**Hand-over after the customer visit: small floor-cleaning robot**

The customer sells household goods to people in flats and student rooms with hard floors. Full-size robots get stuck between their chair legs. They want a small round robot that sweeps, vacuums and mops in one pass. Volume is 50,000 a year.

**Size and running**
- Body at most 190 mm across, soft bristles apart, and 60 mm high. At most 700 g, empty.
- Three hours on a charge in the quiet setting. The rating label is fixed: 3.7 V, 3.5 W. Charging is by USB-C at 5 V.
- At least 0.15 m/s, over door strips 2 mm high, on wet floors too.

**Cleaning**
- Takes grit and crumbs up to 5 mm. Holds 15 ml of dirt and 15 ml of water.
- Mops a strip at least 110 mm wide.
- Sweeps to within 10 mm of a skirting board that it follows.
- Covers a room in lanes, in the dark, with walls up to 5 m away.

**Handling**
- Turns away from furniture after a frontal touch of at most 1.5 N, and stops at stairs.
- Survives a heel pressed on its highest point with 100 N.
- The owner empties the dirt without tools and without turning the robot over. Hair must be removable from whatever turns.

**Rules:** IEC 60335-1 and 60335-2-2. Any light source must be eye-safe, class 1.

**Cost:** 35 euros ex works, packed. The customer would rather lose features than pass that.

**Our side:** we are a plastics moulder with an assembly hall. Our tools take four side slides at most. Assembly is by hand at benches, so pieces should go in from above or below and be hard to mix up.

---

## What the brief loads

With water and dirt I count 620 g, or 6.1 N. Three loads matter:

- **Running:** 3.5 W for three hours is 10.5 Wh. One 3.7 V, 3,000 mAh cell holds 11.1 Wh.
- **Door strip:** a wheel of 16 mm radius that lifts its half of the robot, 3 N, needs 3 × 7.7 = 23 mN m to roll over 2 mm.
- **Heel:** 100 N on top must reach the floor without passing through the sensors.

## Fitting everything into a 170 mm circle

| Question | Chosen | Alternative, and why it loses |
|---|---|---|
| Finding the way | Turning range module, 6 m | Random bouncing makes no lanes; a camera is blind in the dark |
| Cell | Lying across the front | Upright, its 69 mm exceeds the 60 mm height; at the rear it displaces the fan and loads the mop |
| Bin | Lifts out of the top, amidships | A rear drawer puts the fan between roller and bin |
| Roller drive | Motor above and ahead, toothed belt | In line, a 57.4 mm chamber, a 7 mm pocket for the idle end and a 24 mm motor exceed the 81 mm between the wheel wells |
| Wheels | On sprung arms | Fixed wheels lose grip wherever cloth and caster carry the body |
| Water | Two felt wicks | A pump adds a motor, a driver and cost |

The body is 170 mm across and 52 mm high to the turret's top. From front to back come caster, cell, roller, bin and fan; the flat tank lies under the rear.

## Grip on a wet floor

Each arm is 30 mm long and swings about its motor's axis, so the motor leads hardly flex. A spring of 0.35 N/mm, stretched 14.7 mm, pulls 5.1 N at 11.2 mm above the pivot. That presses the wheel down with 5.1 × 11.2 / 29.9 = 1.9 N.

The wheels thus carry 3.8 N, and caster and mop share the other 2.3 N about evenly. With assumed friction of 0.4 at the tyre and 0.8 at the cloth, grip is 1.5 N against 0.9 N of mop drag. But thrust unloads the leading arms by 18 / 29.9 of its size: at the limit of grip the wheels would carry 3.8 / 1.24 = 3.1 N and pull 1.2 N, no more than the mop then drags. The arms' upper stops prevent this: once the cloth has sunk 0.1 mm, they put further load on the wheels.

## Torque, drive by drive

I assume 75% efficiency for three gear stages.

| Drive | Needs | Motor and reduction | Gives |
|---|---|---|---|
| Wheel | 23 mN m, 90 rpm | 0.6 mN m, 7,000 rpm, 64:1 | 29 mN m, 109 rpm |
| Side brush | 14 mN m, if four tufts drag 0.1 N each at 35 mm | 0.55 mN m, 7,200 rpm, 48:1 | 20 mN m, 150 rpm |
| Roller | Light wiping, to be tested | Gear motor, belt 1:1 | 5 mN m, or 0.44 N at the fin tips |
| Fan | 1 mN m, estimated | Direct | 1 mN m at 18,000 rpm, with no margin there; the 3.5 W limit keeps it slower; to be tested |
| Range module | 1.5 mN m at 330 rpm, estimated | 0.4 mN m, 3,000 rpm, round belt 5.4:1 | 2.2 mN m, 556 rpm, less the belt's losses |

Two wheel stages would give only about 8 mN m, too little for the strip. Wheels and brush share one pinion and one compound gear of 10 and 40 teeth, module 0.4, which saves moulds. The axle runs in a sintered bush, 3 × 6 × 4, and in the gear cover.

## The dirt's way

The belly is 6.6 mm up and the roller's guard is open ahead, so 5 mm grit reaches the fins. The bin's inlet is 26 × 7 mm. Behind it a riser ends 14.3 mm above the bin's floor, under a rubber flap. About 1,400 mm² of free floor times 14.3 mm gives 20 ml before dirt reaches the flap. Air leaves through foam and pleated paper to the fan.

The roller draws 3.5 mm sideways out of its drive once the guard is off, so hair can be cut away.

## The water's way

The tank is 3.3 mm deep inside over some 6,400 mm²; less its ramps, it holds about 20 ml. Cloth and tank meet a strip with ramps of 22°, but for two gaps of 4 mm in the cloth. The caster's fork has such a ramp for steps above 3 mm; a 2 mm strip meets its roller first.

## Touch, stairs and heels

Two levers press the bumper forward. Their springs give 0.7 N at rest and about 1.0 N when the bumper is 3 mm in. Four infrared sensors look down, two ahead of the caster and one ahead of each wheel.

Under the deck, round the turret, six hollow pillars end 0.15 mm above the roller housing and the cell's bay. A pressed deck closes that gap and rests there. Shared evenly, 100 N is about 1.5 MPa in each pillar.

## Materials and moulds for 50,000 a year

This volume pays for moulds and cutting dies.

| Pieces | Material | Process, and what it asks |
|---|---|---|
| Chassis, brush cover, battery door | PC-ABS V0 | Injection moulded; flame-retardant around the cell |
| Top shell, bumper, lower strip | PC-ABS | Moulded; the bumper needs all four slides |
| Lid, panes, turret window, bin and its lid | PC | Moulded |
| Button, turret collar and cap, hoods, roller and fan housings, fan cover, guard, filter frame, tank and cover, scanner base and rotor | ABS | Moulded; walls drafted |
| Gear cases and covers | PA6-GF30 | Moulded; stiff between gear centres |
| Gears, pulleys, spindle, levers, caster fork, brush hub, end cap | Acetal | Moulded; slides on steel without grease |
| Wheels, caster roller, impeller | PA6 | Moulded |
| Tyres; roller | TPU; TPE | Moulded over wheel and shaft |
| Axles, roller shaft, caster pin and stem | Steel C10C | Cold headed; knurls, not drawn in the program, key them |
| Springs | Stainless 304 | Coiled |
| Tank plug | Silicone | Pressed |
| Gaskets, foam filter, cell pad; blade, flap; wicks; cloth; sensor windows | Foam; EPDM; felt; fabric; PET | Die-cut from sheet |
| Circuit boards | FR4 | Etched and soldered |

Bought in: motors, protected cell, charger, bearings, bushes, belts, slip ring, range module, filter paper, bristles, magnets, sensors, switches, plugs and sockets, gear pins, hook tape, threaded inserts and screws.

## Leads that are hard to swap

All harnesses end at the main board. The scanner's and button's plugs are of a smaller series, so they cannot latch in a wheel's or drop sensor's socket. Equal plugs remain: the two wheels', the four drop sensors', and the brush's with the roller's. Their leads are therefore cut to within 2 mm of the runs drawn, too short for any twin's socket. The closest are the roller's, about 44 mm long where the brush's socket is 48 mm away, and the front right drop sensor's, 25 mm long where the next socket is 30 mm away. A test at the end of the line still runs every drive and sensor. Wheel, fan and port leads run over the wheel hoods, above any water. A slip ring feeds the turning module. Scanner and button board stand on the lower body, so the top shell lifts off without a lead.

## Building and servicing

1. Caster, drop sensors and port board go into the chassis.
2. Wheel arms follow, then their springs and hoods.
3. Brush gears, roller drive and fan are lowered in.
4. Bumper, levers, scanner, button board and main board follow, then the plugs.
5. The top shell closes with six screws from below.
6. Cell, roller, guard, side brush and mop go in from below; bin and lid from above.

The owner lifts the magnetic lid and pulls out the bin. Two screws free the cell, two the roller guard, and one the side brush.

## Verdict on each target

| Target | Verdict |
|---|---|
| 190 mm, 60 mm high | Met: 170 and 52 mm |
| 700 g | Met by estimate: 580 g |
| 3 h at 3.7 V, 3.5 W | 11.1 / 3.5 = 3.2 h on paper, with the fan slowed to keep to the label. But the controller stops at 3.3 V, and only 11.1 − 10.5 = 0.6 Wh may then be left in the cell: not shown, to be tested; if more is left, the fan must run slower still or the cell hold more |
| USB-C at 5 V | The socket and a charger of 0.6 A sit on the port board; a full charge takes at least 3.0 / 0.6 = 5 h; to be tested |
| 0.15 m/s | Met: 0.18 m/s at rated motor speed, of which stairs allow 0.17 m/s |
| 2 mm strips, wet grip | Lowest rigid part that neither rolls nor has a ramp is 2.3 mm up. From a standstill a sharp edge needs friction of 7.7 / 14 = 0.55 at the wheels, more than the wet 0.4, and the caster's roller needs a push of 1.15 × 4 / 3 = 1.5 N, all of the wet grip, and the mop drags too: missed from a standstill. The controller backs off and takes a run at 0.17 m/s: that brings 0.62 × 170² / 2,000 = 9.0 mJ, of which the knock costs about a quarter, while the wheels lack 0.5 N for the edge and 0.9 N for the mop, fading within 7.7 mm, or at most 5.4 mJ; to be tested |
| 5 mm grit | Passage met; pickup to be tested |
| 15 ml dirt, 15 ml water | Met: about 20 ml each |
| 110 mm mop | Met: 124 mm |
| 10 mm from skirting | 8.5 mm on the right side with the body touching; following within 1.5 mm is to be tested |
| Lanes in the dark, 5 m | Module reaches 6 m; to be tested through its window |
| 1.5 N touch | Springs give 1.0 N; friction to be tested |
| Stairs, 100 N heel | Stairs missed in reverse, where nothing looks down; stairs ahead and the heel to be tested |
| Emptying | Met: the lid's magnets hold with only about 2 N, the bin lifts straight out, and a fingernail frees its lid |
| Hair removal | Met for roller and side brush, which come out; missed for the caster, whose stem is pressed in for good. It must pull out, on a snap-in stem to be worked out, which still has to hold when the robot is lifted. The wheels stay in, to be tested |
| IEC rules, class 1 | Module is class 1; the infrared sensors' makers must still confirm theirs; the rest to be tested |
| Four slides | Met: the bumper takes the most, three outside and one inside |
| In from above or below, no mix-ups | Missed in part: the bumper comes on from the front, and the board's plugs go in sideways. Equal plugs can't be swapped, since their leads are too short for a twin's socket. But the side brush's left-hand screw looks like the 2 × 6 ones of housing and door, and the brush's motor like the fan's but for its shorter shaft: screw and motor each need a colour of their own. The deck leaves 6.1 mm over the board, too little for top-entry plugs and their wires, so our hall must say whether plugs may go in sideways and the bumper from the front |
| 35 euros | Not costed; shared gears, wicks, plain brushed motors and no dock or radio serve it. The parts list must be priced before moulds are ordered; above 35 euros, the customer must say which feature goes |

**Trade-offs, of which the blind rear and the wicks stay open**

- Suction stays below the 500 Pa or so that the fan would give at full power, which would roughly halve the running time. These are estimates. Half the time means about 7 W, twice the fixed label, so the controller has no full setting and slows the fan to keep the robot within 3.5 W. Pickup is to be tested at that power.
- The front drop sensors lead the trailing caster by just 8 mm, and none looks down behind, so the controller lets the robot reverse only over floor it has just crossed. Braking from 0.17 m/s on the wet grip of 1.5 N and the mop's drag of 0.9 N takes 0.62 × 170² / (2 × 2,400) = 3.7 mm, or 6.0 mm if the cloth slides freely, which leaves 2 mm, or 12 ms, to react. The controller holds that speed, since a full cell would drive faster. Each rear corner still needs a drop sensor too, for which the mop must be notched behind its full width and the port board make room; right behind the wheels lie their motors.
- The bumper hardly moves sideways, so a proximity sensor looks out at each flank.
- The wicks have no valve, so the tank comes off when the robot is parked. If the owner forgets, water seeps onto the floor: it needs a valve, or the customer's word that this chore will do.

## Not yet safe at stairs or sure over strips

The model that follows has neither the rear drop sensors nor a caster that pulls out. Its release waits for both, for the costing, for the wicks' valve or the customer's word on that chore, for our hall's word on plugs and bumper, since a no would change moulds, and for tests of the stop at stairs ahead, of the run-up and of pickup at 3.5 W.

design.py (build123d, millimetres) builds the pieces and their assembly, and ends with product, the parts list, where each made piece names the folder of its shop programs. Its other words: bodies: what moves as one, the first standing still; joins: how the copies of a body hold; joints: a tree, each at 0 in the pose drawn; stops: copies that meet at the end of a range; couples: gears, screws, belts and cables; followers: pushed along until they touch; rolls: how it runs on the floor; springs: their two ends; cables: drawn only; order: each copy with the way it comes from, and how far; show: about six seconds of the product at work; along: threaded on before the wire is fixed; limbs: a latch, tab or flap that bends as part of its piece; yearly: how many are made in a year; spec: the ratings, loads, sizes and flows of such a product; drives: what moves each axis. Part 1 of 4:

FILE: design.py
"""Round robot that sweeps, vacuums and mops. x is forward, y its left, z up; the origin lies on the floor between the wheels."""

import math
from functools import cache

from build123d import *


# Mouldings and screws
WALL = 1.6
THIN = 1.3
DRAFT = 1.0
TALL_DRAFT = 0.6  # on deep walls and ribs
SHUT_OFF = 3  # draft of notches and windows in which the mould's halves shut on each other
GATE_RELIEF_W, GATE_RELIEF = 4.5, 0.6  # a hollow that takes the vestige of a neighbour's gate
COVE, RIB_COVE = 0.7, 0.35  # radii of inside corners: half a wall, and a quarter at the root of a rib
PILOT = {1.7: 1.35, 2: 1.6, 2.6: 2.05}  # cored holes for tapping screws
CLEAR = {1.6: 1.8, 1.7: 2.0, 2: 2.3, 2.6: 3.0}
BOSS = {1.7: 3.8, 2: 4.4, 2.6: 5.6}
SINK = {1.7: 0.7, 2: 0.85}  # height of a countersunk head
FILLED_PILOT = 1.45  # for a 1.7 screw in glass-filled nylon
INSERT_D, INSERT_L = 3, 4  # heat-set insert M2

# Body
R_BODY = 85
R_RIM = 79.5  # inner edge of the raised rim
R_INSIDE = 83.1  # inner face of the rear wall, at its foot
R_DECK = 79
R_LID = 76
FLOOR_T, DECK_T = 2, 2.2
Z_BELLY = 6.6
Z_FLOOR = Z_BELLY + FLOOR_T
Z_SKIRT = 8
Z_BEVEL = 9  # top of the skirt's bevel
Z_LIP = 36  # foot of the deck's turned-down edge
Z_DECK = 39.7
Z_CEILING = Z_DECK - DECK_T
Z_LID = 41.5
Z_RIM = 42
RIM_EDGE = 1.7  # round on the rim's outer edge
REAR_END = -3.5  # x at which the rear wall ends
VENTS, VENT_PITCH, VENT_H, Z_VENT = 10, 2.3, 1.1, 13.4
VENT_X = (-56, -15)
VENT_RIBS = (-43, -28)
MAGNETS = [(x, s * y) for x, y in ((55, 11), (-56, 42)) for s in (1, -1)]
MAGNET_D, MAGNET_H, DECK_MAGNET_H, MAGNET_GAP = 4, 2, 1, 1.2  # four pairs hold the lid with about 2 N, five times its weight
TOWERS = [(x, s * y) for x, y in ((53.5, 54), (-46, 62), (-73, 28)) for s in (1, -1)]  # shell screws
Z_TOWER = 28
DISH_Y, DISH_DEPTH = 50, 1.1  # a push of 6 N on the lid's left edge rocks it into this dish, and its right edge rises 5 for the fingers

# Bumper
BUMPER_END = 1.5  # x at which the bumper ends
BUMPER_TRAVEL = 3
R_BUMPER_IN = 82.5
Z_STRIP = 12.7  # seam between bumper and lower strip
Z_BAND = (15, 33)
Z_GROOVE = 38
BAND_ANGLE, FRONT_PANE_ANGLE = 86, 23  # to each side of forward
PANE_T, PANE_GAP = 1.2, 0.25
STRIP_SCREWS = [s * a for a in (20, 56, 80) for s in (1, -1)]  # degrees
R_STRIP_SCREW, Z_BUMPER_BOSS = 81, 19.5
GUIDE_X, GUIDE_Y, GUIDE_D, ARM_T = 66.4, 28, 4.2, 1.6  # posts in the slotted arms
STOP_PAD_Y = 15.5
END_STOP, END_STOP_H = (16.3, 75.2), 1.9  # corner of the tab that takes a pull at each end
SHELF_T, Z_SHELF, FRONT_SHELF_X, SIDE_SHELF = 1.8, 35.5, 76.5, (11, 75)  # ledges that run under the deck's edge
EYE_W, EYE_H, Z_EYE, SIDE_EYE_X = 6, 4.4, 26, 14  # proximity sensors behind the panes

# Turret and button
TURRET_X = 19
R_COLLAR, R_WINDOW, R_CAP, R_THROAT = 21, 18.5, 19.5, 16
Z_COLLAR, Z_CAP, Z_TOP = 43.2, 48.3, 52
TURRET_SCREWS, R_TURRET_SCREW = (15, 135, 255), 18.6
BUTTON_Y, R_BEZEL, R_BUTTON = -53, 8.5, 6.8
REAR_PILLAR, SIDE_PILLAR, FRONT_PILLAR, PILLAR_D = (0.4, 15.5), (11.5, 25.5), (39.7, 10.5), 4.4  # a pair of each carries the deck when the turret is trodden on
BUTTON_SCREWS, Z_BUTTON_BOARD, SMALL_BOARD_T = [(11.5, -1.8), (-11.5, -1.8)], 34.3, 1.0  # from the button's axis
BUTTON_PLAY = 0.35  # the button rests on its switch, this far below the deck

# Bin
BIN_X, BIN_Y, Z_BIN, BIN_T = (-37, -3), 39.5, 38, 1.6
R_BIN, R_BIN_KEY = 3.2, 8.5  # front and rear corners: the bin passes the deck one way round only
INLET_Y, Z_INLET = 13, (14.5, 21.5)
RISER_X, Z_RISER, RISER_RAMP = (-16.5, -8.5), 24.5, 5  # the dirt comes in at the top of a riser, and lies 14 deep before it reaches the flap
GRIP_X, GRIP_Y, GRIP_DEPTH = (-26.2, -7.2), (14.8, 33.2), 11  # outside of the lid's two finger wells
OUTLET_Y, Z_OUTLET = 21, (13.5, 31.5)
GASKET_T, GASKET_GAP, GASKET_W = 2, 1.47, 3  # soft sponge, squeezed by a quarter
LATCH_W, LATCH_T, LATCH_BARB, Z_CATCH, DENT = 10, 1.5, 0.7, 29, 2.3  # the lid's latches lie outside, in dents of the end walls
FILTER_Y, FILTER_H, FILTER_T, FOAM_T = 24, 25.3, 5, 3
FOAM_GAP, GUIDE_H = 1.8, 14  # the guides squeeze the foam by 27 to 40%, and it presses the filter on its seat

# Charging port and master switch
PORT_ANGLE, Z_PORT_BOARD = 143, 12.5
USB_AT, SWITCH_AT = -6, 7  # along the wall
R_PORT_EDGE, R_USB, R_SWITCH = 81.6, 79.2, 79.3
PORT_SCREWS = [(71, 8.5), (71, -8.5)]
CHARGER_AT = (63, 4)

# Gear trains, with depths measured from the motor's face
MODULE, SHIFT, BACKLASH = 0.4, 0.3, 0.08
PINION_TEETH, GEAR_TEETH, BRUSH_GEAR_TEETH = 10, 40, 30
STAGE = MODULE * (PINION_TEETH + GEAR_TEETH) / 2
PINION_W, GEAR_W, OUTPUT_W = 3.2, 2, 2.8
GEAR_PIN_D, GEAR_PIN_L = 1.2, 10
PLATE = 1.4  # the wall that a motor is screwed to
PINION_AT, GEARS_AT, OUTPUT_AT, GEAR_PINS_AT = -5.4, (-7.8, -10.3), -10.4, (-10.8, -11.6)
R_GEAR_ROOM = 8.65
MOTOR_SHAFT_D, TIGHT, KNURL = 1.5, 0.015, 0.04  # a plastic hub is 1% smaller than its shaft, whose knurl stands proud and bites
SMALL_MOTOR_L, SMALL_MOTOR_SCREW, SMALL_MOTOR_BOSS = 15, 4.5, 5  # size N20, 12 x 10
GEARHEAD_L, GEARHEAD_BOSS = 9, 4
FLAT_MOTOR_D, FLAT_MOTOR_L, FLAT_MOTOR_SCREW, FLAT_MOTOR_BOSS = 24.4, 12.3, 8.5, 6  # size 300

# Wheels and suspension
R_WHEEL, TYRE_W, TRACK = 16, 10, 132
R_WHEEL_RIM, TREADS = 13.5, 18
ARM_L, Z_PIVOT = 3 * STAGE, 18
WHEEL_RISE, WHEEL_DROP = 0.2, 16  # degrees; once the cloth has sunk 0.1 the arms meet their upper stops, and thrust cannot shift the weight onto the mop
ARM_TILT = math.degrees(math.asin((Z_PIVOT - R_WHEEL) / ARM_L))
PIVOT_X = -ARM_L * math.cos(math.radians(ARM_TILT))
MOTOR_FACE_Y, CASE_DEPTH, COVER_DEPTH = 54.8, -10.8, -12.4
CASE_SCREWS = [(-5.5, 7.6), (ARM_L + 11.2, 3)]
COLLAR_D, TRUNNION_D, STOP_PEG, STOP_PEG_D = 14.6, 5, (25, 6), 3
SPRING_LUG, SPRING_Y, SPRING_POST_X, SPRING_PEG_D = (0.8, 11.3), 50.5, 14.6, 1.8
HOOK_ROOM = (-2.3, -6.3)  # the spring's hook lies on a peg between the case's lug and a boss of the cover
BUSH_D, BUSH_OD = 3, 6  # sintered bush 3 x 6 x 4
AXLE_D, AXLE_END_D, BUSH_AT, HUB_AT = BUSH_D - 0.04, 2.5, (5, 9), (9.3, 15.2)
WELL_X, WELL_Y, WELL_STEP = (-39.2, 17.4), (42, 72.4), (-18.6, 55.2)  # inside of a wheel well
Z_HOOD, Z_HOOD_WHEEL = 32.7, 34.6
HOOD_SCREWS = [(-43.6, 48), (22, 59.5)]

# Caster
CASTER_X, TRAIL, R_CASTER, CASTER_W = 70.4, 6, 5, 6  # on the centre line
R_CASTER_WELL, Z_CASTER_WELL, CASTER_MOUTH, R_CROWN = 11.1, 12.5, 16, 8.7
STEM_D, THRUST_D, Z_STEM, Z_SOCKET = 2.5, 3.7, 9.2, (15, 26)

# Side brush
BRUSH = (59.5, -40)
TUFT_REACH, TUFT_W = 36.5, 11  # the tips pass the outline by 23, and just miss the trailing caster
TUFTS = (8, -44, 188, 136)  # degrees; the last two lie under the body
TUFT_DROOP = 12  # degrees: a straight tuft would end 2.5 under the floor, so it lies on it bent
BRUSH_TRAIN, Z_BRUSH_MOTOR = (173, 207, 210), 21.5  # headings from each gear to the next
BRUSH_COVER_SCREWS = [(37.2, -34), (59, -48.3)]
Z_BRUSH_HUB, BRUSH_SQUARE, BRUSH_JOURNAL_D, TUFT_D = (2.6, 6.4), 4, 6, 2

# Roller and its drive
ROLLER_X, Z_ROLLER, ROLLER_HALF, FIN_WIPE = 12, 11, 25.5, 0.3
R_ROLLER = Z_ROLLER + FIN_WIPE  # the soft fins wipe the floor
ROLLER_SHAFT_D, ROLLER_SQUARE, ROLLER_END = BUSH_D - 0.04, 3.6, 31.3
CHAMBER_X, CHAMBER_Y, Z_CHAMBER = (-0.7, 23.8), (-29.4, 28), 23.1
END_CAP_W, END_CAP_L, END_CAP_Y, POCKET_END = 8.8, 6.8, -26, -36.4  # the idle end's cap, and its pocket in the housing
SPINDLE_D, SPINDLE_BEARING_OD, SPINDLE_BEARING_W, SPINDLE_BEARING_AT = 7, 11, 3, 1.6  # MR117; its place counts from the chamber's end wall
PULLEY_TEETH, BELT_PITCH, BELT_TEETH, BELT_W, BELT_Y = 16, 2, 38, 3, 36  # GT2
BELT_SPAN, BELT_ANGLE = BELT_PITCH * (BELT_TEETH - PULLEY_TEETH) / 2, 28
HOUSING_SCREWS = [(19.9, -32.6), (0.9, 31.3)]
GUARD_SCREWS = [(2.6, -35.2), (30.5, 32.8)]
Z_GUARD, Z_NOZZLE = Z_BELLY - THIN, 3
BLADE_X, BLADE_SLOPE, BLADE_H, BLADE_T = 4.6, 60, 7.2, 0.5  # its edge lies on the floor, and its face leads up behind the fins

# Fan
SCROLL_X, R_SCROLL, FAN_OFFSET = -62, 18, -1.5
R_IMPELLER, BLADES, EYE_D = 15.5, 9, 15
Z_PLENUM, Z_SCROLL, Z_FAN_COVER, Z_DUCT = 13.6, 14.8, 22.5, 35.5
DUCT_X, DUCT_Y = -50, 26
SPOUT_ANGLE, SPOUT_W, SPOUT_L = 215, 9, 20
FAN_SCREWS, R_FAN_SCREW = (110, 290), 21.6

# Scanner
Z_SCANNER, Z_BEARING, Z_PLATFORM, Z_RANGER = 29, 35, 41.7, 42.9
BEARING_D, BEARING_OD, BEARING_W = 12, 21, 5  # 6801
BOND = 0.03  # least glue line round the bearing's rings and the slip ring
SCAN_MOTOR = (12.5, -16)  # from the turret's axis
SCAN_PULLEY_D, SCAN_PINION_D, CORD_D, Z_CORD = 27, 5, 1.2, 36.4
SCANNER_SCREWS, SCANNER_PEG = [(-7, 19.5), (-7, -19.5)], (20.6, 0)  # on the roller housing and on the cell's bay, from the turret's axis
R_INDEX, INDEX_TEETH, INDEX_ANGLE = 12.85, 15, 75
TOOTH_W, ZERO_TOOTH_W = 2.6, 1.3  # the one narrow tooth stands in the switch when the beam points straight ahead
SLIP_RING_D, RANGER_SCREWS = 8.5, [(0, 11.7), (0, -11.7)]

# Bumper levers
LEVER_PIVOT, LEVER_PADDLE_Y, R_PADDLE, LEVER_POST_D = (65.5, 6.2), 37, 2, 3.6
Z_LEVER, LEVER_H = 24.8, 5
LEVER_SPRING_Y, LEVER_SPRING_X, FLAG_Y, FLAG_SWITCH_X = 18.4, 66.2, 28, 63.3

# Cell, drop sensors and main board
CELL_D, CELL_L = 18.6, 69  # protected 18650
BAY_X, BAY_Y, Z_BAY = (38.7, 57.9), (-26.5, 45), 27.4
PLUG_BAY = (22.5, 44.5, 42, 55)  # room for two fingers beside the cell's plug, under the same door
PAD, PAD_GAP = (10, 50, 1), 0.7  # foam over the cell, squeezed by 30%
DOOR_T, DOOR_SCREWS = 1.8, [(34.8, -22.5), (48.3, 48.3)]
DROP_ANGLES, R_DROP, Z_DROP_BOARD, DROP_SCREW_X = (13.5, -13.5, 66, -66), 74.8, 15, -6.1  # the front pair leads the trailing caster by 8
DROP_WINDOW = (5.6, 7.4, 0.5)
Z_BOARD, BOARD_T = 30.2, 1.2
BOARD_OUTLINE = [(42.5, -38), (67, -38), (67, 38), (62, 46), (49.4, 46), (49.4, 55), (44.6, 62), (22, 62), (22, 39.6), (11.8, 39.6), (11.8, 29.4), (22, 29.4), (22, 25), (42.5, 25)]
BOARD_SCREWS = [(61, -13.4), (61, 13.4), (61, 39), (41.5, 58.4)]
BOARD_RESTS = [(44.5, -24), (44.5, 10), (24, 43)]
PLUGS = {  # ways, place on the board, and the heading of the mouth
    "left wheel": (6, (26.5, 55.5), 180), "right wheel": (6, (45.8, -30.6), 180), "bumper": (5, (63.7, 4.4), 0), "port": (4, (26.5, 44.4), 180),
    "front left drop": (3, (63.7, 20.6), 0), "front right drop": (3, (63.7, -5.5), 0), "left drop": (3, (34, 58.7), 90), "right drop": (3, (61.5, -34.7), -90),
    "brush": (2, (53.4, -34.7), -90), "roller": (2, (38.5, 28.3), -90)}
SMALL_PLUGS = {"scanner": (6, (28.5, 28.3), -90), "button": (3, (45.8, -19.4), 180)}  # of another series, so that they cannot be swapped with a wheel's or a drop sensor's
FAN_PLUG, CELL_PLUG = (17.2, 34.5), (33.5, 48.5)  # the fan's mouth faces back; the cell's hangs under the board and faces the door

# Mop
R_MOP, MOP_STEP, MOP_FRONT, MOP_Y = 79, (-27.5, 39), -7, 62
NOSE_RUN, NOSE_ANGLE = 7.7, 22  # every edge that leads is a ramp, up which the cloth is wrapped
CLOTH_T, CLOTH_LAP, Z_TANK, TANK_WALL, Z_NEST = 1, 0.5, 1.5, 1.2, 7.2  # the tank lies in a nest in the belly
HOOK_X, HOOK_Y, HOOK_T, BARB, Z_HOOK = (-41, -35), 64, 1, 0.5, 2.3
TANK_PEGS, TANK_PEG_D, Z_TANK_PEG = [(-43, 32), (-43, -32)], 3.6, 14  # they find their holes before the hooks do, and take the drag
WICKS, WICK_D, WICK_HOLE = [(-45, 22), (-45, -22)], 5, 4.3
FILLER, FILLER_D = (-58, -36), 7
TAPES, TAPE_SIZE = [(-24, 0), (-70, 0), (-54, 40), (-54, -40)], (7, 18)
NOSE_TAPES = [(MOP_FRONT, 0), (MOP_FRONT, 26), (MOP_FRONT, -26), (MOP_STEP[0], 52), (MOP_STEP[0], -52)]
TANK_POSTS = [(-22, 20), (-22, -20), (-45, 0), (-62, 18), (-62, -18), (-46, 44), (-46, -44)]


# ---------------------------------------------------------------- features that many pieces share

CUT = Mode.SUBTRACT
UP = (Align.CENTER, Align.CENTER, Align.MIN)


def polar(r, degrees, about=(0, 0)):
    return about[0] + r * math.cos(math.radians(degrees)), about[1] + r * math.sin(math.radians(degrees))


def lean(height, angle=DRAFT):
    return abs(height) * math.tan(math.radians(angle))


def edges_at(part, z):
    return part.edges().filter_by(lambda edge: all(abs((edge @ t).Z - z) < 0.001 for t in (0, 0.5, 1)))


def taper(plan, z0, z1, mode=Mode.ADD, angle=DRAFT, end=0, root=0):
    """Extrudes a plan from z0 to z1, narrowing toward z1; end rounds its edges there, and root blends it into the face that it stands on."""
    pull = (0, 0, math.copysign(1, z1 - z0))
    with BuildPart() as drafted:
        extrude(Pos(0, 0, z0) * plan, amount=abs(z1 - z0), dir=pull)
        draft([face for face in drafted.faces() if abs(face.normal_at().Z) < 0.5], Plane((0, 0, z0), z_dir=pull), angle)
        if end:
            fillet(edges_at(drafted, z1), end)
        if root:
            base = (6 * R_BODY, z0, z0 - pull[2])
            pin(*base)
            fillet(edges_at(drafted, z0).sort_by(SortBy.LENGTH)[:-1], root)
            pin(*base, CUT)
    add(drafted.part, mode=mode)


def disc(d, at=(0, 0)):
    with BuildSketch() as plan:
        with Locations(at):
            Circle(d / 2)
    return plan.sketch


def oblong(x0, x1, y0, y1, r=0):
    with BuildSketch() as plan:
        with Locations(((x0 + x1) / 2, (y0 + y1) / 2)):
            RectangleRounded(abs(x1 - x0), abs(y1 - y0), r) if r else Rectangle(abs(x1 - x0), abs(y1 - y0))
    return plan.sketch


def outline(*corners, r=0, on=Plane.XY):
    with BuildSketch(on) as plan:
        Polygon(*corners, align=None)
        if r:
            fillet(plan.vertices(), r)
    return plan.sketch


def block(x0, x1, y0, y1, z0, z1, mode=Mode.ADD, r=0, angle=DRAFT, end=0, root=0):
    """A drafted block or pocket with these sides at z0."""
    taper(oblong(x0, x1, y0, y1, r), z0, z1, mode, angle, end, root)


def brick(x0, x1, y0, y1, z0, z1, mode=Mode.ADD):
    with Locations(((x0 + x1) / 2, (y0 + y1) / 2, (z0 + z1) / 2)):
        Box(abs(x1 - x0), abs(y1 - y0), abs(z1 - z0), mode=mode)


def post(d, z0, z1, mode=Mode.ADD, angle=TALL_DRAFT):
    """A drafted boss or hole that is d across at z1, and wider at z0."""
    radii = d / 2 + lean(z1 - z0, angle), d / 2
    with Locations((0, 0, min(z0, z1))):
        Cone(*(radii if z1 > z0 else radii[::-1]), abs(z1 - z0), align=UP, mode=mode)


def pin(d, z0, z1, mode=Mode.ADD):
    with Locations((0, 0, min(z0, z1))):
        Cylinder(d / 2, abs(z1 - z0), align=UP, mode=mode)


def seat(d, mouth, floor, lead=0.3, mode=CUT):
    """A straight hole with a lead-in."""
    turned((0, floor), (d / 2, floor), (d / 2, mouth + math.copysign(lead, floor - mouth)), (d / 2 + lead, mouth), (0, mouth), mode=mode)


def countersink(size, mouth, floor, mode=CUT):
    r, rim = CLEAR[size] / 2, size / 2 + SINK[size]
    turned((0, floor), (r, floor), (r, mouth + math.copysign(rim - r, floor - mouth)), (rim, mouth), (0, mouth), mode=mode)


def pilot(size, mouth, floor, d=None):
    """A drafted hole for a tapping screw, with a lead-in."""
    r, slope = (d or PILOT[size]) / 2, lean(floor - mouth, TALL_DRAFT) / 2
    turned((0, floor), (r - slope, floor), (r + slope, mouth + math.copysign(0.2, floor - mouth)), (r + slope + 0.15, mouth), (0, mouth), mode=CUT)


def screw_boss(size, z0, z1, depth):
    post(BOSS[size], z0, z1)
    pilot(size, z1, z1 - math.copysign(depth, z1 - z0))


def turned(*corners, mode=Mode.ADD, start=0, arc=360, rounds=()):
    """Revolves (r, z) corners about z; rounds lists (corner, radius)."""
    with BuildPart() as ring:
        with BuildSketch(Plane.XZ.rotated((0, 0, start))) as section:
            Polygon(*corners, align=None)
            for corner, r in rounds:
                fillet(section.vertices().sort_by_distance((*corner, 0))[0], r)
        revolve(axis=Axis.Z, revolution_arc=arc)
    add(ring.part, mode=mode)


def hoop(r0, r1, z0, z1, mode=Mode.ADD, start=0, arc=360):
    turned((r0, z0), (r1, z0), (r1, z1), (r0, z1), mode=mode, start=start, arc=arc)


def across(section, y0, y1, mode=Mode.ADD):
    """Extrudes a side view, drawn in x and z, from y0 to y1."""
    with BuildPart() as bar:
        extrude(Plane.XZ.offset(-y0) * section, amount=abs(y1 - y0), dir=(0, math.copysign(1, y1 - y0), 0))
    add(bar.part, mode=mode)


def mirrored(piece):
    with BuildPart() as twin:
        add(piece)
        mirror(about=Plane.XZ, mode=Mode.REPLACE)
    return twin.part


def notch(x, z, d, mouth):
    """Side view of a half-round cradle about (x, z) that opens toward the height mouth."""
    flare = lean(mouth - z, SHUT_OFF)
    with BuildSketch() as side:
        with BuildLine():
            Polyline((x - d / 2, z), (x - d / 2 - flare, mouth), (x + d / 2 + flare, mouth), (x + d / 2, z))
            ThreePointArc((x + d / 2, z), (x, z + math.copysign(d / 2, z - mouth)), (x - d / 2, z))
        make_face()
    return side.sketch


# ---------------------------------------------------------------- shell, lid, turret and button

R_WALL_TOP = R_BODY - lean(Z_RIM - Z_BEVEL, TALL_DRAFT)
Z_HOLLOW = Z_RIM - WALL  # roof of the hollow rim
R_INSIDE_TOP = R_INSIDE - lean(Z_HOLLOW - Z_SKIRT, TALL_DRAFT)
Z_DECK_MAGNET = Z_DECK - MAGNET_H - MAGNET_GAP - DECK_MAGNET_H


def front_half():
    """Side view of all that lies ahead of the rear wall's drafted ends."""
    far = 2 * R_BODY
    return outline((REAR_END - lean(Z_LIP + 40), -40), (far, -40), (far, far), (REAR_END - lean(far - Z_LIP, SHUT_OFF), far), (REAR_END, Z_LIP))


@cache
def port_notches():
    with BuildPart() as notches:
        with Locations(Rot(0, 0, PORT_ANGLE)):
            for at, half in ((USB_AT, 6.8), (SWITCH_AT, 3.4)):
                block(R_DECK, R_BODY + 4, at - half, at + half, Z_SKIRT - 1, Z_PORT_BOARD + 6, angle=SHUT_OFF)
    return notches.part


def bin_outline(inset):
    """The bin's outline, this far in from its outside."""
    with BuildSketch() as plan:
        add(oblong(BIN_X[0] + inset, BIN_X[1] - inset, inset - BIN_Y, BIN_Y - inset))
        fillet(plan.vertices().group_by(Axis.X)[0], R_BIN_KEY - inset)
        fillet(plan.vertices().group_by(Axis.X)[-1], max(R_BIN - inset, 0.6))
    return plan.sketch


def make_top_shell():
    with BuildPart() as shell:
        turned((R_INSIDE, Z_SKIRT), (R_BODY - 1, Z_SKIRT), (R_BODY, Z_BEVEL), (R_WALL_TOP, Z_RIM), (R_RIM, Z_RIM), (R_RIM - 0.1, Z_DECK), (R_DECK - 1, Z_DECK), (R_DECK - 1, Z_CEILING),
               (R_RIM + 1.4, Z_CEILING), (R_RIM + 1.5, Z_HOLLOW), (R_INSIDE_TOP, Z_HOLLOW), start=90, arc=180, rounds=[((R_WALL_TOP, Z_RIM), RIM_EDGE), ((R_RIM, Z_RIM), 0.7)])
        across(front_half(), -R_BODY - 1, R_BODY + 1, CUT)
        with BuildSketch(Plane.XZ):
            with Locations(*[(sum(VENT_X) / 2, Z_VENT + k * VENT_PITCH) for k in range(VENTS)]):
                SlotOverall(VENT_X[1] - VENT_X[0], VENT_H)
        extrude(amount=R_BODY, both=True, mode=CUT)
        for x in VENT_RIBS:
            for side in (1, -1):
                y = math.sqrt(R_INSIDE ** 2 - x ** 2)
                block(x - 0.85, x + 0.85, side * (y - 1.4), side * (y + 0.6), Z_HOLLOW + 0.2, Z_VENT - 1.8, angle=TALL_DRAFT)
        add(port_notches(), mode=CUT)
        # the deck, with its turned-down edge and the bead round the lid
        turned((0, Z_CEILING), (R_DECK - 1.5, Z_CEILING), (R_DECK - 1.4, Z_LIP), (R_DECK, Z_LIP), (R_DECK - 0.1, Z_DECK), (R_LID + 2.2, Z_DECK), (R_LID + 1.9, Z_DECK + 0.4),
               (R_LID + 1.1, Z_DECK + 0.4), (R_LID + 0.8, Z_DECK), (0, Z_DECK))
        with BuildPart(mode=CUT):  # the dish under the lid's left edge
            slope = DISH_DEPTH / (R_LID - DISH_Y)
            extrude(outline((DISH_Y, Z_DECK), (R_BODY, Z_DECK - slope * (R_BODY - DISH_Y)), (R_BODY, Z_DECK), on=Plane.YZ), amount=R_BODY, both=True)
            post(2 * R_LID + 0.8, Z_DECK, Z_CEILING, Mode.INTERSECT, 5)
        taper(bin_outline(-0.5), Z_DECK, Z_CEILING, CUT)
        with Locations((TURRET_X, 0)):
            pin(2 * R_THROAT, Z_CEILING, Z_DECK, CUT)
            for angle in TURRET_SCREWS:
                with Locations(Rot(0, 0, angle)):
                    taper(oblong(R_THROAT - 3, R_TURRET_SCREW + 2.1, -2.1, 2.1, 2.05), Z_DECK, Z_CEILING, CUT)
        with Locations((0, BUTTON_Y)):
            turned((R_BUTTON, Z_DECK), (R_BEZEL, Z_DECK), (R_BEZEL - 0.05, Z_RIM), (R_BUTTON, Z_RIM), rounds=[((R_BEZEL, Z_RIM), 0.5)])
            post(2 * R_BUTTON + 0.5, Z_RIM, Z_CEILING, CUT)
            post(2 * R_BUTTON + 0.4, Z_CEILING, Z_CEILING + 0.7, CUT, 35)  # lead-in for the button
        with Locations(*MAGNETS):  # sockets for the lid's pegs, each with a magnet in its floor
            post(9.2, Z_CEILING, Z_DECK - MAGNET_H - 1.4)
            post(6.6, Z_CEILING, Z_DECK_MAGNET - 1.1)
            seat(6.9, Z_DECK, Z_DECK - MAGNET_H - 0.2, 0.4)
            pin(MAGNET_D + 0.1, Z_DECK, Z_DECK_MAGNET, CUT)
        for at, d in ((FAN, FLAT_MOTOR_D + 2), ((TURRET_X + SCAN_MOTOR[0], SCAN_MOTOR[1]), 7.6)):  # room over the fan's leads and the small pulley
            with Locations(at):
                post(d, Z_CEILING, Z_DECK - WALL, CUT, 30)
        with Locations(*TOWERS):
            screw_boss(2.6, Z_CEILING, Z_TOWER - 1, Z_CEILING - Z_TOWER + 1)
        for (x, y), roof in ((REAR_PILLAR, Z_CHAMBER + PLATE), (SIDE_PILLAR, Z_CHAMBER + PLATE), (FRONT_PILLAR, Z_BAY + THIN)):  # they end just over the walls of roller housing and bay
            with Locations((x, y), (x, -y)):
                post(PILLAR_D, Z_CEILING, roof + 0.15)
                post(PILLAR_D - 2.4, roof + 0.15, Z_CEILING, CUT)
    return shell.part


def make_lid():
    with BuildPart() as lid:
        turned((0, Z_DECK), (R_LID, Z_DECK), (R_LID - 0.03, Z_LID), (0, Z_LID), rounds=[((R_LID, Z_LID), 0.9)])
        with Locations((TURRET_X, 0)):
            post(2 * R_COLLAR + 0.6, Z_LID, Z_DECK, CUT)
        with Locations((0, BUTTON_Y)):
            post(2 * R_BEZEL + 0.5, Z_LID, Z_DECK, CUT)
        with Locations(*MAGNETS):
            post(6.3, Z_DECK, Z_DECK - MAGNET_H, angle=2)
            seat(MAGNET_D + 0.1, Z_DECK - MAGNET_H, Z_DECK, 0.2)
    return lid.part


R_SPIGOT = R_WINDOW - THIN - 0.1  # centres the window on the collar


def make_turret_collar():
    with BuildPart() as collar:
        turned((R_THROAT, Z_DECK), (R_COLLAR, Z_DECK), (R_COLLAR - 0.1, Z_COLLAR), (R_SPIGOT, Z_COLLAR), (R_SPIGOT, Z_COLLAR + 0.8), (R_THROAT + 0.1, Z_COLLAR + 0.8), rounds=[((R_COLLAR, Z_COLLAR), 1.1)])
        for angle in TURRET_SCREWS:
            turned((R_THROAT + 1.4, Z_DECK), (R_COLLAR - 1.4, Z_DECK), (R_COLLAR - 1.5, Z_COLLAR - WALL), (R_THROAT + 1.5, Z_COLLAR - WALL), mode=CUT, start=angle + 7, arc=106)
            with Locations(polar(R_TURRET_SCREW, angle)):
                screw_boss(1.7, Z_DECK, Z_CEILING + 0.1, 4.4)
    return collar.part


def make_turret_window():
    top = Z_CAP + 0.8
    with BuildPart() as window:
        turned((R_WINDOW - THIN + 0.07, Z_COLLAR), (R_WINDOW + 0.07, Z_COLLAR), (R_WINDOW, top), (R_WINDOW - THIN, top))
    return window.part


def make_turret_cap():
    with BuildPart() as cap:
        turned((R_WINDOW + 0.06, Z_CAP), (R_CAP, Z_CAP), (R_CAP - 0.06, Z_TOP), (2.2, Z_TOP), (1.8, Z_TOP - 0.3), (0, Z_TOP - 0.3), (0, Z_TOP - WALL), (R_WINDOW - 1, Z_TOP - WALL),
               (R_WINDOW - 0.9, Z_CAP + 0.8), (R_WINDOW + 0.05, Z_CAP + 0.8), rounds=[((R_CAP, Z_TOP), 0.9)])
    return cap.part


TACT_H = 4.3  # tactile switch 6 x 6 x 4.3
Z_TACT = Z_BUTTON_BOARD + SMALL_BOARD_T
Z_BUTTON_FLANGE = (Z_CEILING - BUTTON_PLAY - 1, Z_CEILING - BUTTON_PLAY)


def make_button():
    top, (foot, shoulder) = Z_RIM - 0.2, Z_BUTTON_FLANGE
    with BuildPart() as button:
        turned((0, top - 0.3), (3.6, top - 0.3), (4.6, top), (R_BUTTON - 0.05, top), (R_BUTTON, shoulder), (R_BUTTON + 1.3, shoulder), (R_BUTTON + 1.3, foot), (R_BUTTON - 1.1, foot),
               (R_BUTTON - 1.2, top - 1.4), (2.8, top - 1.4), (2.7, Z_TACT + TACT_H - 0.4), (0, Z_TACT + TACT_H - 0.4), rounds=[((R_BUTTON, top), 0.5)])
        post(3.9, Z_TACT + TACT_H - 0.4, Z_TACT + TACT_H, CUT, 10)  # sits on the switch's plunger while the shell comes down
    return button.part


# ---------------------------------------------------------------- bumper

Z_UNDER_LIP = Z_DECK + 0.6
R_RECESS = R_BODY - PANE_T
EYES = [Location((math.sqrt(R_RECESS ** 2 - (EYE_W / 2) ** 2), 0, Z_EYE)),
        *[Location((SIDE_EYE_X, s * math.sqrt(R_RECESS ** 2 - (SIDE_EYE_X + EYE_W / 2) ** 2), Z_EYE), (0, 0, s * 90)) for s in (1, -1)]]


def shelf(x, plan):
    """A ledge inside the bumper, from x forward. The deck's edge holds it down when the robot is lifted or pulled by its bumper."""
    back = x - 5
    thinner, rise = lean(x - back, TALL_DRAFT), lean(R_BODY - x, TALL_DRAFT)
    with BuildPart() as ledge:
        across(outline((back, Z_SHELF - SHELF_T + thinner), (R_BODY, Z_SHELF - SHELF_T - rise), (R_BODY, Z_SHELF + rise), (back, Z_SHELF - thinner)), -R_BODY, R_BODY)
        pin(2 * R_BUMPER_IN + 1, 0, Z_RIM, Mode.INTERSECT)
        hoop(R_BUMPER_IN, R_BUMPER_IN + 0.5, Z_SHELF - 2 * SHELF_T, Z_SHELF + SHELF_T, start=-90, arc=180)  # the bumper's wall, which the ledge blends into
        fillet(ledge.edges().filter_by(GeomType.ELLIPSE), COVE)
        brick(0, x, -R_BODY, R_BODY, 0, Z_RIM, CUT)
        extrude(plan, amount=Z_RIM, dir=(0, 0, 1), mode=Mode.INTERSECT)
    return ledge.part


def make_bumper():
    with BuildPart() as bumper:
        turned((R_BUMPER_IN + 0.25, Z_STRIP), (R_BODY - 0.3, Z_STRIP), (R_BODY, Z_STRIP + 0.3), (R_BODY, Z_GROOVE - 0.35), (R_BODY - 0.35, Z_GROOVE), (R_BODY, Z_GROOVE + 0.35), (R_BODY, Z_RIM), (R_RIM, Z_RIM),
               (R_RIM, Z_UNDER_LIP + 0.4), (R_BUMPER_IN, Z_UNDER_LIP), (R_BUMPER_IN, Z_BUMPER_BOSS), start=-90, arc=180, rounds=[((R_BODY, Z_RIM), RIM_EDGE), ((R_RIM, Z_RIM), 0.6), ((R_BUMPER_IN, Z_UNDER_LIP), COVE)])
        brick(-1, BUMPER_END, -R_BODY - 1, R_BODY + 1, 0, Z_TOP, CUT)
        for angle in STRIP_SCREWS:
            with Locations(Rot(0, 0, angle)):
                taper(oblong(R_STRIP_SCREW - 2, R_RECESS + 0.6, -2, 2, 1.9), Z_BUMPER_BOSS, Z_STRIP)
                with Locations((R_STRIP_SCREW, 0)):
                    pilot(1.7, Z_STRIP, Z_BUMPER_BOSS - 1.2)
        with BuildPart():  # pads that bottom on the deck's edge
            with Locations((0, STOP_PAD_Y), (0, -STOP_PAD_Y)):
                brick(R_DECK - 2, R_BODY, -3, 3, Z_SHELF - 0.5, Z_UNDER_LIP + 0.2)
            hoop(R_DECK + BUMPER_TRAVEL, R_BUMPER_IN + 0.5, 0, Z_RIM, Mode.INTERSECT)
        x, y = SIDE_SHELF
        for s in (1, -1):
            add(shelf(x, outline((0, s * (y + lean(R_BODY / 2))), (R_BODY / 2, s * y), (R_BODY / 2, s * R_BODY), (0, s * R_BODY))))
        add(shelf(FRONT_SHELF_X, oblong(0, R_BODY, -R_BODY, R_BODY)))
        with BuildPart(mode=CUT):  # recess for the panes
            corners = [(R_RECESS, z) for z in Z_BAND]
            turned(*corners, (R_BODY + 1, Z_BAND[1]), (R_BODY + 1, Z_BAND[0]), start=-90, arc=180, rounds=[(corner, PANE_GAP) for corner in corners])
            brick(-1, polar(R_RECESS, BAND_ANGLE)[0], -R_BODY - 2, R_BODY + 2, 0, Z_RIM, CUT)
        with Locations(*EYES):
            brick(-4, 4, -EYE_W / 2 - 0.05, EYE_W / 2 + 0.05, -EYE_H / 2 - 0.05, EYE_H / 2 + 0.05, CUT)
    return bumper.part


def pane(angle):
    arc = angle - 2 * math.degrees(PANE_GAP / R_BODY)
    with BuildPart() as band:
        hoop(R_RECESS, R_BODY, Z_BAND[0] + PANE_GAP, Z_BAND[1] - PANE_GAP, start=-arc / 2, arc=arc)
    return band.part


def make_front_pane():
    return pane(2 * FRONT_PANE_ANGLE)


def make_side_pane():
    return pane(BAND_ANGLE - FRONT_PANE_ANGLE)


Z_STRIP_SCREW = Z_STRIP - 1.4


def make_bumper_strip():
    with BuildPart() as strip:
        turned((R_INSIDE + 0.05, Z_SKIRT), (R_BODY - 0.9, Z_SKIRT), (R_BODY, Z_BEVEL), (R_BODY - 0.05, Z_STRIP - 0.3), (R_BODY - 0.35, Z_STRIP), (R_INSIDE + 0.05, Z_STRIP), (R_INSIDE, Z_BEVEL), start=-90, arc=180)
        across(outline((-1, 0), (BUMPER_END + lean(Z_BEVEL), 0), (BUMPER_END, Z_BEVEL), (BUMPER_END + lean(Z_BEVEL), 2 * Z_BEVEL), (-1, 2 * Z_BEVEL)), -R_BODY - 1, R_BODY + 1, CUT)
        turned((R_DECK, Z_SKIRT), (R_INSIDE + 0.55, Z_SKIRT), (R_INSIDE + 0.15, Z_BEVEL), (R_INSIDE + 0.2, Z_STRIP), (R_DECK, Z_STRIP), mode=CUT, start=-7, arc=14)  # room for the caster's swing
        with Locations((0, GUIDE_Y), (0, -GUIDE_Y)):
            block(GUIDE_X - 3.8, polar(R_STRIP_SCREW, STRIP_SCREWS[0])[0] + 2.6, -3.8, 3.8, Z_BEVEL, Z_BEVEL + ARM_T, r=3.7)
        with BuildSketch(Plane.XY.offset(Z_BEVEL)):
            with Locations(*[(GUIDE_X + BUMPER_TRAVEL / 2, s * GUIDE_Y) for s in (1, -1)]):
                RectangleRounded(GUIDE_D + BUMPER_TRAVEL, GUIDE_D + 0.4, GUIDE_D / 2 - 0.3)
        extrude(amount=ARM_T, mode=CUT)
        for s in (1, -1):
            block(END_STOP[0] - 4.5, END_STOP[0], s * END_STOP[1], s * (R_STRIP_SCREW - 1), Z_BEVEL, Z_BEVEL + END_STOP_H, r=0.4)
        for angle in STRIP_SCREWS:
            with Locations(Rot(0, 0, angle)):
                taper(oblong(R_STRIP_SCREW - 2.9, R_BODY - 0.5, -2.9, 2.9, 2.8), Z_BEVEL, Z_STRIP)
                with Locations((R_STRIP_SCREW, 0)):
                    post(3.5, Z_BEVEL, Z_STRIP_SCREW, CUT)
                    pin(CLEAR[1.7], Z_BEVEL, Z_STRIP, CUT)
    return strip.part


# ---------------------------------------------------------------- gears


@cache
def teeth(count):
    """Involute teeth of 20 degrees, one on +x; the pinions are shifted out and their wheels in."""
    shift, pressure = SHIFT if count == PINION_TEETH else -SHIFT, math.radians(20)
    pitch = MODULE * count / 2
    base, root, tip = pitch * math.cos(pressure), pitch - MODULE * (1.25 - shift), pitch + MODULE * (0.9 + shift)

    def half(r):
        roll = math.acos(min(base / r, 1))
        return math.degrees((math.pi / 2 + 2 * shift * math.tan(pressure)) / count - BACKLASH / 4 / pitch + math.tan(pressure) - pressure - math.tan(roll) + roll)

    radii = [root, *(base + (tip - base) * k / 4 for k in range(5))]
    with BuildSketch() as plan:
        with BuildLine():
            for k in range(count):
                at, step = 360 * k / count, 360 / count
                Spline(*[polar(r, at - half(r)) for r in radii])
                ThreePointArc(polar(tip, at - half(tip)), polar(tip, at), polar(tip, at + half(tip)))
                Spline(*[polar(r, at + half(r)) for r in radii[::-1]])
                ThreePointArc(polar(root, at + half(root)), polar(root, at + step / 2), polar(root, at + step - half(root)))
        make_face()
    return plan.sketch


def make_pinion():
    with BuildPart() as pinion:
        extrude(teeth(PINION_TEETH), amount=PINION_W, dir=(0, 0, 1))
        seat(MOTOR_SHAFT_D - TIGHT, PINION_W, 0, 0.2)
    return pinion.part


def make_compound_gear():
    with BuildPart() as gear:
        extrude(teeth(PINION_TEETH), amount=PINION_W, dir=(0, 0, 1))
        extrude(Pos(0, 0, PINION_W) * teeth(GEAR_TEETH), amount=GEAR_W, dir=(0, 0, 1))
        seat(GEAR_PIN_D + 0.12, 0, PINION_W + GEAR_W, 0.15)
    return gear.part


def make_wheel_gear():
    with BuildPart() as gear:
        extrude(teeth(GEAR_TEETH), amount=OUTPUT_W, dir=(0, 0, 1))
        turned((3, 0), (6.2, 0), (6.1, 1), (3.1, 1), mode=CUT)
        seat(AXLE_END_D - 0.06, OUTPUT_W, 0)
    return gear.part


Z_BRUSH_GEAR = Z_BRUSH_MOTOR + OUTPUT_AT
Z_BRUSH_SQUARE = Z_BRUSH_HUB[0] + THIN


def make_brush_gear():
    with BuildPart() as gear:
        extrude(Pos(0, 0, Z_BRUSH_GEAR) * teeth(BRUSH_GEAR_TEETH), amount=OUTPUT_W, dir=(0, 0, 1))
        post(BRUSH_JOURNAL_D, Z_BRUSH_GEAR, Z_BRUSH_HUB[1])
        block(-BRUSH_SQUARE / 2, BRUSH_SQUARE / 2, -BRUSH_SQUARE / 2, BRUSH_SQUARE / 2, Z_BRUSH_HUB[1], Z_BRUSH_SQUARE, r=0.4)
        pilot(2, Z_BRUSH_SQUARE, Z_BRUSH_SQUARE + 5.5)
        post(3, Z_BRUSH_GEAR + OUTPUT_W, Z_BRUSH_GEAR, CUT, 2)
    return gear.part


def motor_holes(boss, screw, z0, z1, mode=CUT):
    pin(boss + 0.1, z0, z1, mode)
    with Locations((0, screw), (0, -screw)):
        pin(CLEAR[1.6], z0, z1, mode)


def gear_bosses(places, face, motor_side):
    """Bosses that hold the two gear pins, on the motor's plate or on the wall across from it."""
    for at, gear, end in zip(places, GEARS_AT, GEAR_PINS_AT):
        with Locations(at):
            if motor_side:
                post(3.1, face - PLATE, face + gear + PINION_W + GEAR_W + 0.1)
                seat(GEAR_PIN_D + 0.03, face + gear + PINION_W + GEAR_W + 0.1, face + end + GEAR_PIN_L + 0.05, 0.15)
            else:
                post(3.4, min(face + CASE_DEPTH, Z_FLOOR), face + gear - 0.15)
                seat(GEAR_PIN_D + 0.03, face + gear - 0.15, face + end, 0.15)


# ---------------------------------------------------------------- wheel arms: x from the pivot to the axle, y up, z outboard from the motor's face

ARM_GEARS = [(STAGE, 0), (2 * STAGE, 0)]
SPRING_PEG = (SPRING_LUG[0] + 0.1 - SPRING_PEG_D / 2, SPRING_LUG[1])
R_MOTOR_ROOM = 6.4
Z_TYRE = TRACK / 2 - MOTOR_FACE_Y  # middle of the tyre


@cache
def case_plan(wall):
    with BuildSketch() as plan:
        with Locations((2 * STAGE, 0)):
            SlotCenterToCenter(2 * STAGE, 2 * (R_GEAR_ROOM + wall))
        Circle(R_MOTOR_ROOM + wall)
        if wall:
            with Locations(*CASE_SCREWS):
                Circle(BOSS[1.7] / 2 + 0.2)
        fillet([v for v in plan.vertices() if abs(abs(v.Y) - R_GEAR_ROOM - wall) > 0.01 and abs(v.Y) > 0.01], 0.6)
    return plan.sketch


@cache
def make_right_gear_case():
    with BuildPart() as case:
        taper(case_plan(1.2), 0, CASE_DEPTH, angle=TALL_DRAFT)
        taper(case_plan(0), CASE_DEPTH, -PLATE, CUT, TALL_DRAFT, end=COVE)
        with Locations((0, SMALL_MOTOR_SCREW), (0, -SMALL_MOTOR_SCREW)):  # flat seats for the motor's screws
            post(3.4, -PLATE - COVE, -PLATE, CUT, 2)
        with Locations(*CASE_SCREWS):
            pilot(1.7, CASE_DEPTH, CASE_DEPTH + 5.5, FILLED_PILOT)
        x, y = SPRING_LUG
        block(x - 3, x + 1.2, R_MOTOR_ROOM + 0.6, y + 1.6, 0, HOOK_ROOM[0], r=0.6, angle=TALL_DRAFT)
        with Locations(SPRING_PEG):
            pin(SPRING_PEG_D, HOOK_ROOM[0], HOOK_ROOM[1] + 0.1)  # the spring's open hook is laid over it from above
        post(COLLAR_D, 0, 3)  # trunnion round the motor
        with BuildSketch() as can:
            Circle(6.15)
            Rectangle(10.3, 13, mode=Mode.INTERSECT)
        extrude(can.sketch, amount=3, mode=CUT)
        motor_holes(SMALL_MOTOR_BOSS, SMALL_MOTOR_SCREW, -PLATE, 0)
        gear_bosses(ARM_GEARS, 0, True)
        with Locations((ARM_L, 0)):
            taper(disc(9), 0, BUSH_AT[1], angle=TALL_DRAFT, root=COVE)
            seat(BUSH_OD - 0.04, BUSH_AT[1], BUSH_AT[0])
            post(AXLE_D + 0.8, BUSH_AT[0], -PLATE, CUT)
            block(2.2, 3.7, -2.5, 2.5, -PLATE, OUTPUT_AT + OUTPUT_W + 0.2, r=0.5, root=RIB_COVE)  # takes the gear's thrust
    return case.part


@cache
def make_right_gear_cover():
    with BuildPart() as cover:
        taper(case_plan(1.2), CASE_DEPTH, COVER_DEPTH)
        with Locations(SPRING_PEG):  # ear and boss that keep the spring's hook on its peg
            block(-1.7, 1.7, -5, 1.7, CASE_DEPTH, COVER_DEPTH, r=1.6)
            post(3.2, CASE_DEPTH, HOOK_ROOM[1])
        with Locations(*CASE_SCREWS):
            countersink(1.7, COVER_DEPTH, CASE_DEPTH)
        hoop(R_MOTOR_ROOM - 1.2, R_MOTOR_ROOM - 0.1, CASE_DEPTH, CASE_DEPTH + 1.2, start=90, arc=180)  # tongues that locate it in the case
        for s in (1, -1):
            brick(STAGE + 1, 2 * STAGE + 2, s * (R_GEAR_ROOM - 1.2), s * (R_GEAR_ROOM - 0.1), CASE_DEPTH, CASE_DEPTH + 1.2)
        gear_bosses(ARM_GEARS, 0, False)
        with Locations((ARM_L, 0)):
            post(5, CASE_DEPTH, OUTPUT_AT - 0.15)
            seat(AXLE_END_D + 0.15, OUTPUT_AT - 0.15, COVER_DEPTH)
        post(TRUNNION_D, COVER_DEPTH, COVER_DEPTH - 1.8)
        with Locations(STOP_PEG):
            pin(STOP_PEG_D, COVER_DEPTH, COVER_DEPTH - 1.8)
    return cover.part


def make_left_gear_case():
    return mirrored(make_right_gear_case())


def make_left_gear_cover():
    return mirrored(make_right_gear_cover())


AXLE_STEP = OUTPUT_AT + OUTPUT_W + 0.2
AXLE_HEAD = (5.4, 1)
AXLE_PROFILE = [(0, COVER_DEPTH + 0.1), (AXLE_END_D / 2 - 0.2, COVER_DEPTH + 0.1), (AXLE_END_D / 2, COVER_DEPTH + 0.4), (AXLE_END_D / 2, AXLE_STEP), (AXLE_D / 2, AXLE_STEP + 0.6),
                (AXLE_D / 2, HUB_AT[1] - 0.2), (AXLE_D / 2 + 0.2, HUB_AT[1]), (AXLE_HEAD[0] / 2, HUB_AT[1]), (AXLE_HEAD[0] / 2, HUB_AT[1] + AXLE_HEAD[1] - 0.3),
                (AXLE_HEAD[0] / 2 - 0.3, HUB_AT[1] + AXLE_HEAD[1]), (0, HUB_AT[1] + AXLE_HEAD[1])]


def make_axle():
    with BuildPart() as axle:
        turned(*AXLE_PROFILE)
    return axle.part

@cache
def wheel_rim():
    """All that the tyre is moulded round: the rim, with nine teeth that key it."""
    with BuildPart() as rim:
        turned((0, Z_TYRE - TYRE_W / 2), (R_WHEEL_RIM - 0.1, Z_TYRE - TYRE_W / 2), (R_WHEEL_RIM, Z_TYRE), (R_WHEEL_RIM - 0.1, Z_TYRE + TYRE_W / 2), (0, Z_TYRE + TYRE_W / 2))
        with PolarLocations(R_WHEEL_RIM, 9):
            brick(-0.5, 0.7, -1.5, 1.5, Z_TYRE - 1, Z_TYRE + 1)
    return rim.part


def make_wheel():
    inner, outer = Z_TYRE - TYRE_W / 2, Z_TYRE + TYRE_W / 2
    with BuildPart() as wheel:
        add(wheel_rim())
        turned((0, inner), (R_WHEEL_RIM - 1.3, inner), (R_WHEEL_RIM - 1.4, Z_TYRE + 0.7), (3.5, Z_TYRE + 0.7), (3.4, HUB_AT[0]), (0, HUB_AT[0]), mode=CUT)
        turned((0, outer), (R_WHEEL_RIM - 1.3, outer), (R_WHEEL_RIM - 1.4, Z_TYRE + 2.2), (3.5, Z_TYRE + 2.2), (3.4, HUB_AT[1]), (0, HUB_AT[1]), mode=CUT)
        with PolarLocations(0, 6):
            block(3, R_WHEEL_RIM - 0.9, -0.55, 0.55, Z_TYRE + 2.2, HUB_AT[1] - 0.3)
        seat(AXLE_D - 0.06, HUB_AT[1], HUB_AT[0])
    return wheel.part


def make_tyre():
    inner, outer = Z_TYRE - TYRE_W / 2, Z_TYRE + TYRE_W / 2
    with BuildPart() as tyre:
        turned((R_WHEEL_RIM - 1, inner), (R_WHEEL - 0.15, inner), (R_WHEEL, Z_TYRE), (R_WHEEL - 0.15, outer), (R_WHEEL_RIM - 1, outer), rounds=[((R_WHEEL, inner), 0.7), ((R_WHEEL, outer), 0.7)])
        add(wheel_rim(), mode=CUT)
        for edge, way, start in ((inner, 1, 0), (outer, -1, 180 / TREADS)):  # two staggered rows of grooves
            with PolarLocations(R_WHEEL, TREADS, start):
                taper(outline((-1, -0.7), (0.5, -1.1), (0.5, 1.1), (-1, 0.7)), edge, Z_TYRE - way * 0.6, CUT)
    return tyre.part


@cache
def well_plan(wall):
    (x0, x1), (y0, y1), (xs, ys) = WELL_X, WELL_Y, WELL_STEP
    return outline((x0 - wall, y0 - wall), (x1 + wall, y0 - wall), (x1 + wall, y1 + wall), (xs - wall, y1 + wall), (xs - wall, ys + wall), (x0 - wall, ys + wall), r=1 + wall / 2)


def on_arm(point, drop=0):
    """Where a point of the wheel arm lies in the side view."""
    return polar(math.hypot(*point), math.degrees(math.atan2(point[1], point[0])) - ARM_TILT - drop, (PIVOT_X, Z_PIVOT))


@cache
def cradles(mouth, drop):
    """One half of the arm's two bearings, and one end of the slot that bounds its swing."""
    y0, ys = WELL_Y[0], WELL_STEP[1]
    x, z = on_arm(STOP_PEG, drop)
    with BuildPart() as notches:
        for d, span in ((TRUNNION_D + 0.3, (y0 - 2.6, y0 + 1)), (COLLAR_D + 0.35, (ys - 1, ys + 2.6))):
            with BuildPart():
                across(notch(PIVOT_X, Z_PIVOT, d, mouth), *span)
                block(PIVOT_X - d, PIVOT_X + d, *span, mouth, Z_PIVOT + math.copysign(d, Z_PIVOT - mouth), Mode.INTERSECT, angle=SHUT_OFF)
        block(x - 2.4, x + 2.4, y0 - 2.6, y0 + 1, mouth, z + math.copysign(STOP_PEG_D / 2, z - Z_PIVOT), angle=SHUT_OFF)
    return notches.part


@cache
def make_left_hood():
    with BuildPart() as hood:
        taper(well_plan(1.4), Z_PIVOT, Z_HOOD, angle=TALL_DRAFT)
        x0, x1, y0, y1 = WELL_STEP[0] + 4, WELL_X[1] - 3, TRACK / 2 - TYRE_W / 2 - 1, WELL_Y[1] - 0.2
        block(x0 - THIN, x1 + THIN, y0 - THIN, y1 + 1.2, Z_HOOD, Z_HOOD_WHEEL, r=1.5, angle=3)
        block(BIN_X[0] - 1, BIN_X[1] + 1.5, WELL_Y[0] - 1.15, WELL_Y[0] + 0.15, Z_HOOD, Z_CEILING - 0.3, angle=TALL_DRAFT)  # keeps the wires out of the bin's way
        for x, y in HOOD_SCREWS:
            wall = WELL_X[x > 0] + math.copysign(0.7, x)
            block(wall, x + math.copysign(2.6, x), y - 2.6, y + 2.6, Z_PIVOT, Z_PIVOT + PLATE, r=0.6)
            with Locations((x, y)):
                pin(CLEAR[2], Z_PIVOT, Z_PIVOT + PLATE, CUT)
        taper(well_plan(0), Z_PIVOT, Z_HOOD - THIN, CUT, TALL_DRAFT, end=COVE)
        block(x0, x1, y0, y1, Z_HOOD - THIN - COVE, Z_HOOD_WHEEL - THIN, CUT, r=1, angle=3, end=COVE)
        add(cradles(Z_PIVOT - 1, -WHEEL_RISE), mode=CUT)
    return hood.part


def make_right_hood():
    with BuildPart() as hood:
        add(mirrored(make_left_hood()))
        with Locations(*[(x, BUTTON_Y + y) for x, y in BUTTON_SCREWS]):  # bosses for the button's board
            post(BOSS[1.7], Z_HOOD, Z_BUTTON_BOARD)
            post(BOSS[1.7], Z_HOOD - THIN, Z_BUTTON_BOARD - 5.3)
            pilot(1.7, Z_BUTTON_BOARD, Z_BUTTON_BOARD - 4.5)
    return hood.part


SPRING_OD, SPRING_WIRE = 3.6, 0.5
HOOK_D, HOOK_L = 2.4, 3.2  # a hook's inside, and its length up to the coils
POST_PEG_X = SPRING_POST_X + 0.25 + SPRING_PEG_D / 2
SPRING_START = (on_arm(SPRING_PEG)[0] - SPRING_PEG_D / 2 - SPRING_WIRE, on_arm(SPRING_LUG)[1])
SPRING_L = round(POST_PEG_X + SPRING_PEG_D / 2 + SPRING_WIRE - SPRING_START[0], 1)  # over the hooks, which bear on the pegs' far sides


def coil(outer, wire, length):
    with BuildPart() as spring:
        hoop(outer / 2 - wire, outer / 2, 0, length)
    return spring.part


def make_wheel_spring():
    """Its hooks are crossed: one lies round the arm's level peg, the other round the upright peg of the post."""
    middle, centre = (HOOK_D + SPRING_WIRE) / 2, HOOK_D / 2 + SPRING_WIRE
    with BuildPart() as hook:
        with BuildLine(Plane.XZ) as bend:
            CenterArc((0, centre), middle, 0, -165)
            Line((middle, centre), (middle, HOOK_L + SPRING_WIRE))
        with BuildSketch(Plane.XY.offset(HOOK_L + SPRING_WIRE)):
            with Locations((middle, 0)):
                Circle(SPRING_WIRE / 2)
        sweep(path=bend.line)
    with BuildPart() as spring:
        hoop(SPRING_OD / 2 - SPRING_WIRE, SPRING_OD / 2, HOOK_L, SPRING_L - HOOK_L)
        with Locations(Rot(0, 0, 180), Pos(0, 0, SPRING_L) * Rot(0, 180, 90)):
            add(hook.part)
    return spring.part


# ---------------------------------------------------------------- caster

Z_FORK = Z_CASTER_WELL - 0.4 - PLATE  # underside of the fork's crown
FORK_Y, CASTER_PIN_D = 5, 1.5


@cache
def fork_gap():
    with BuildPart() as gap:
        half = CASTER_W / 2 + GATE_RELIEF  # room for the gate on the roller's hub
        block(-12, 12, -half, half, 0, Z_FORK, angle=TALL_DRAFT)
    return gap.part
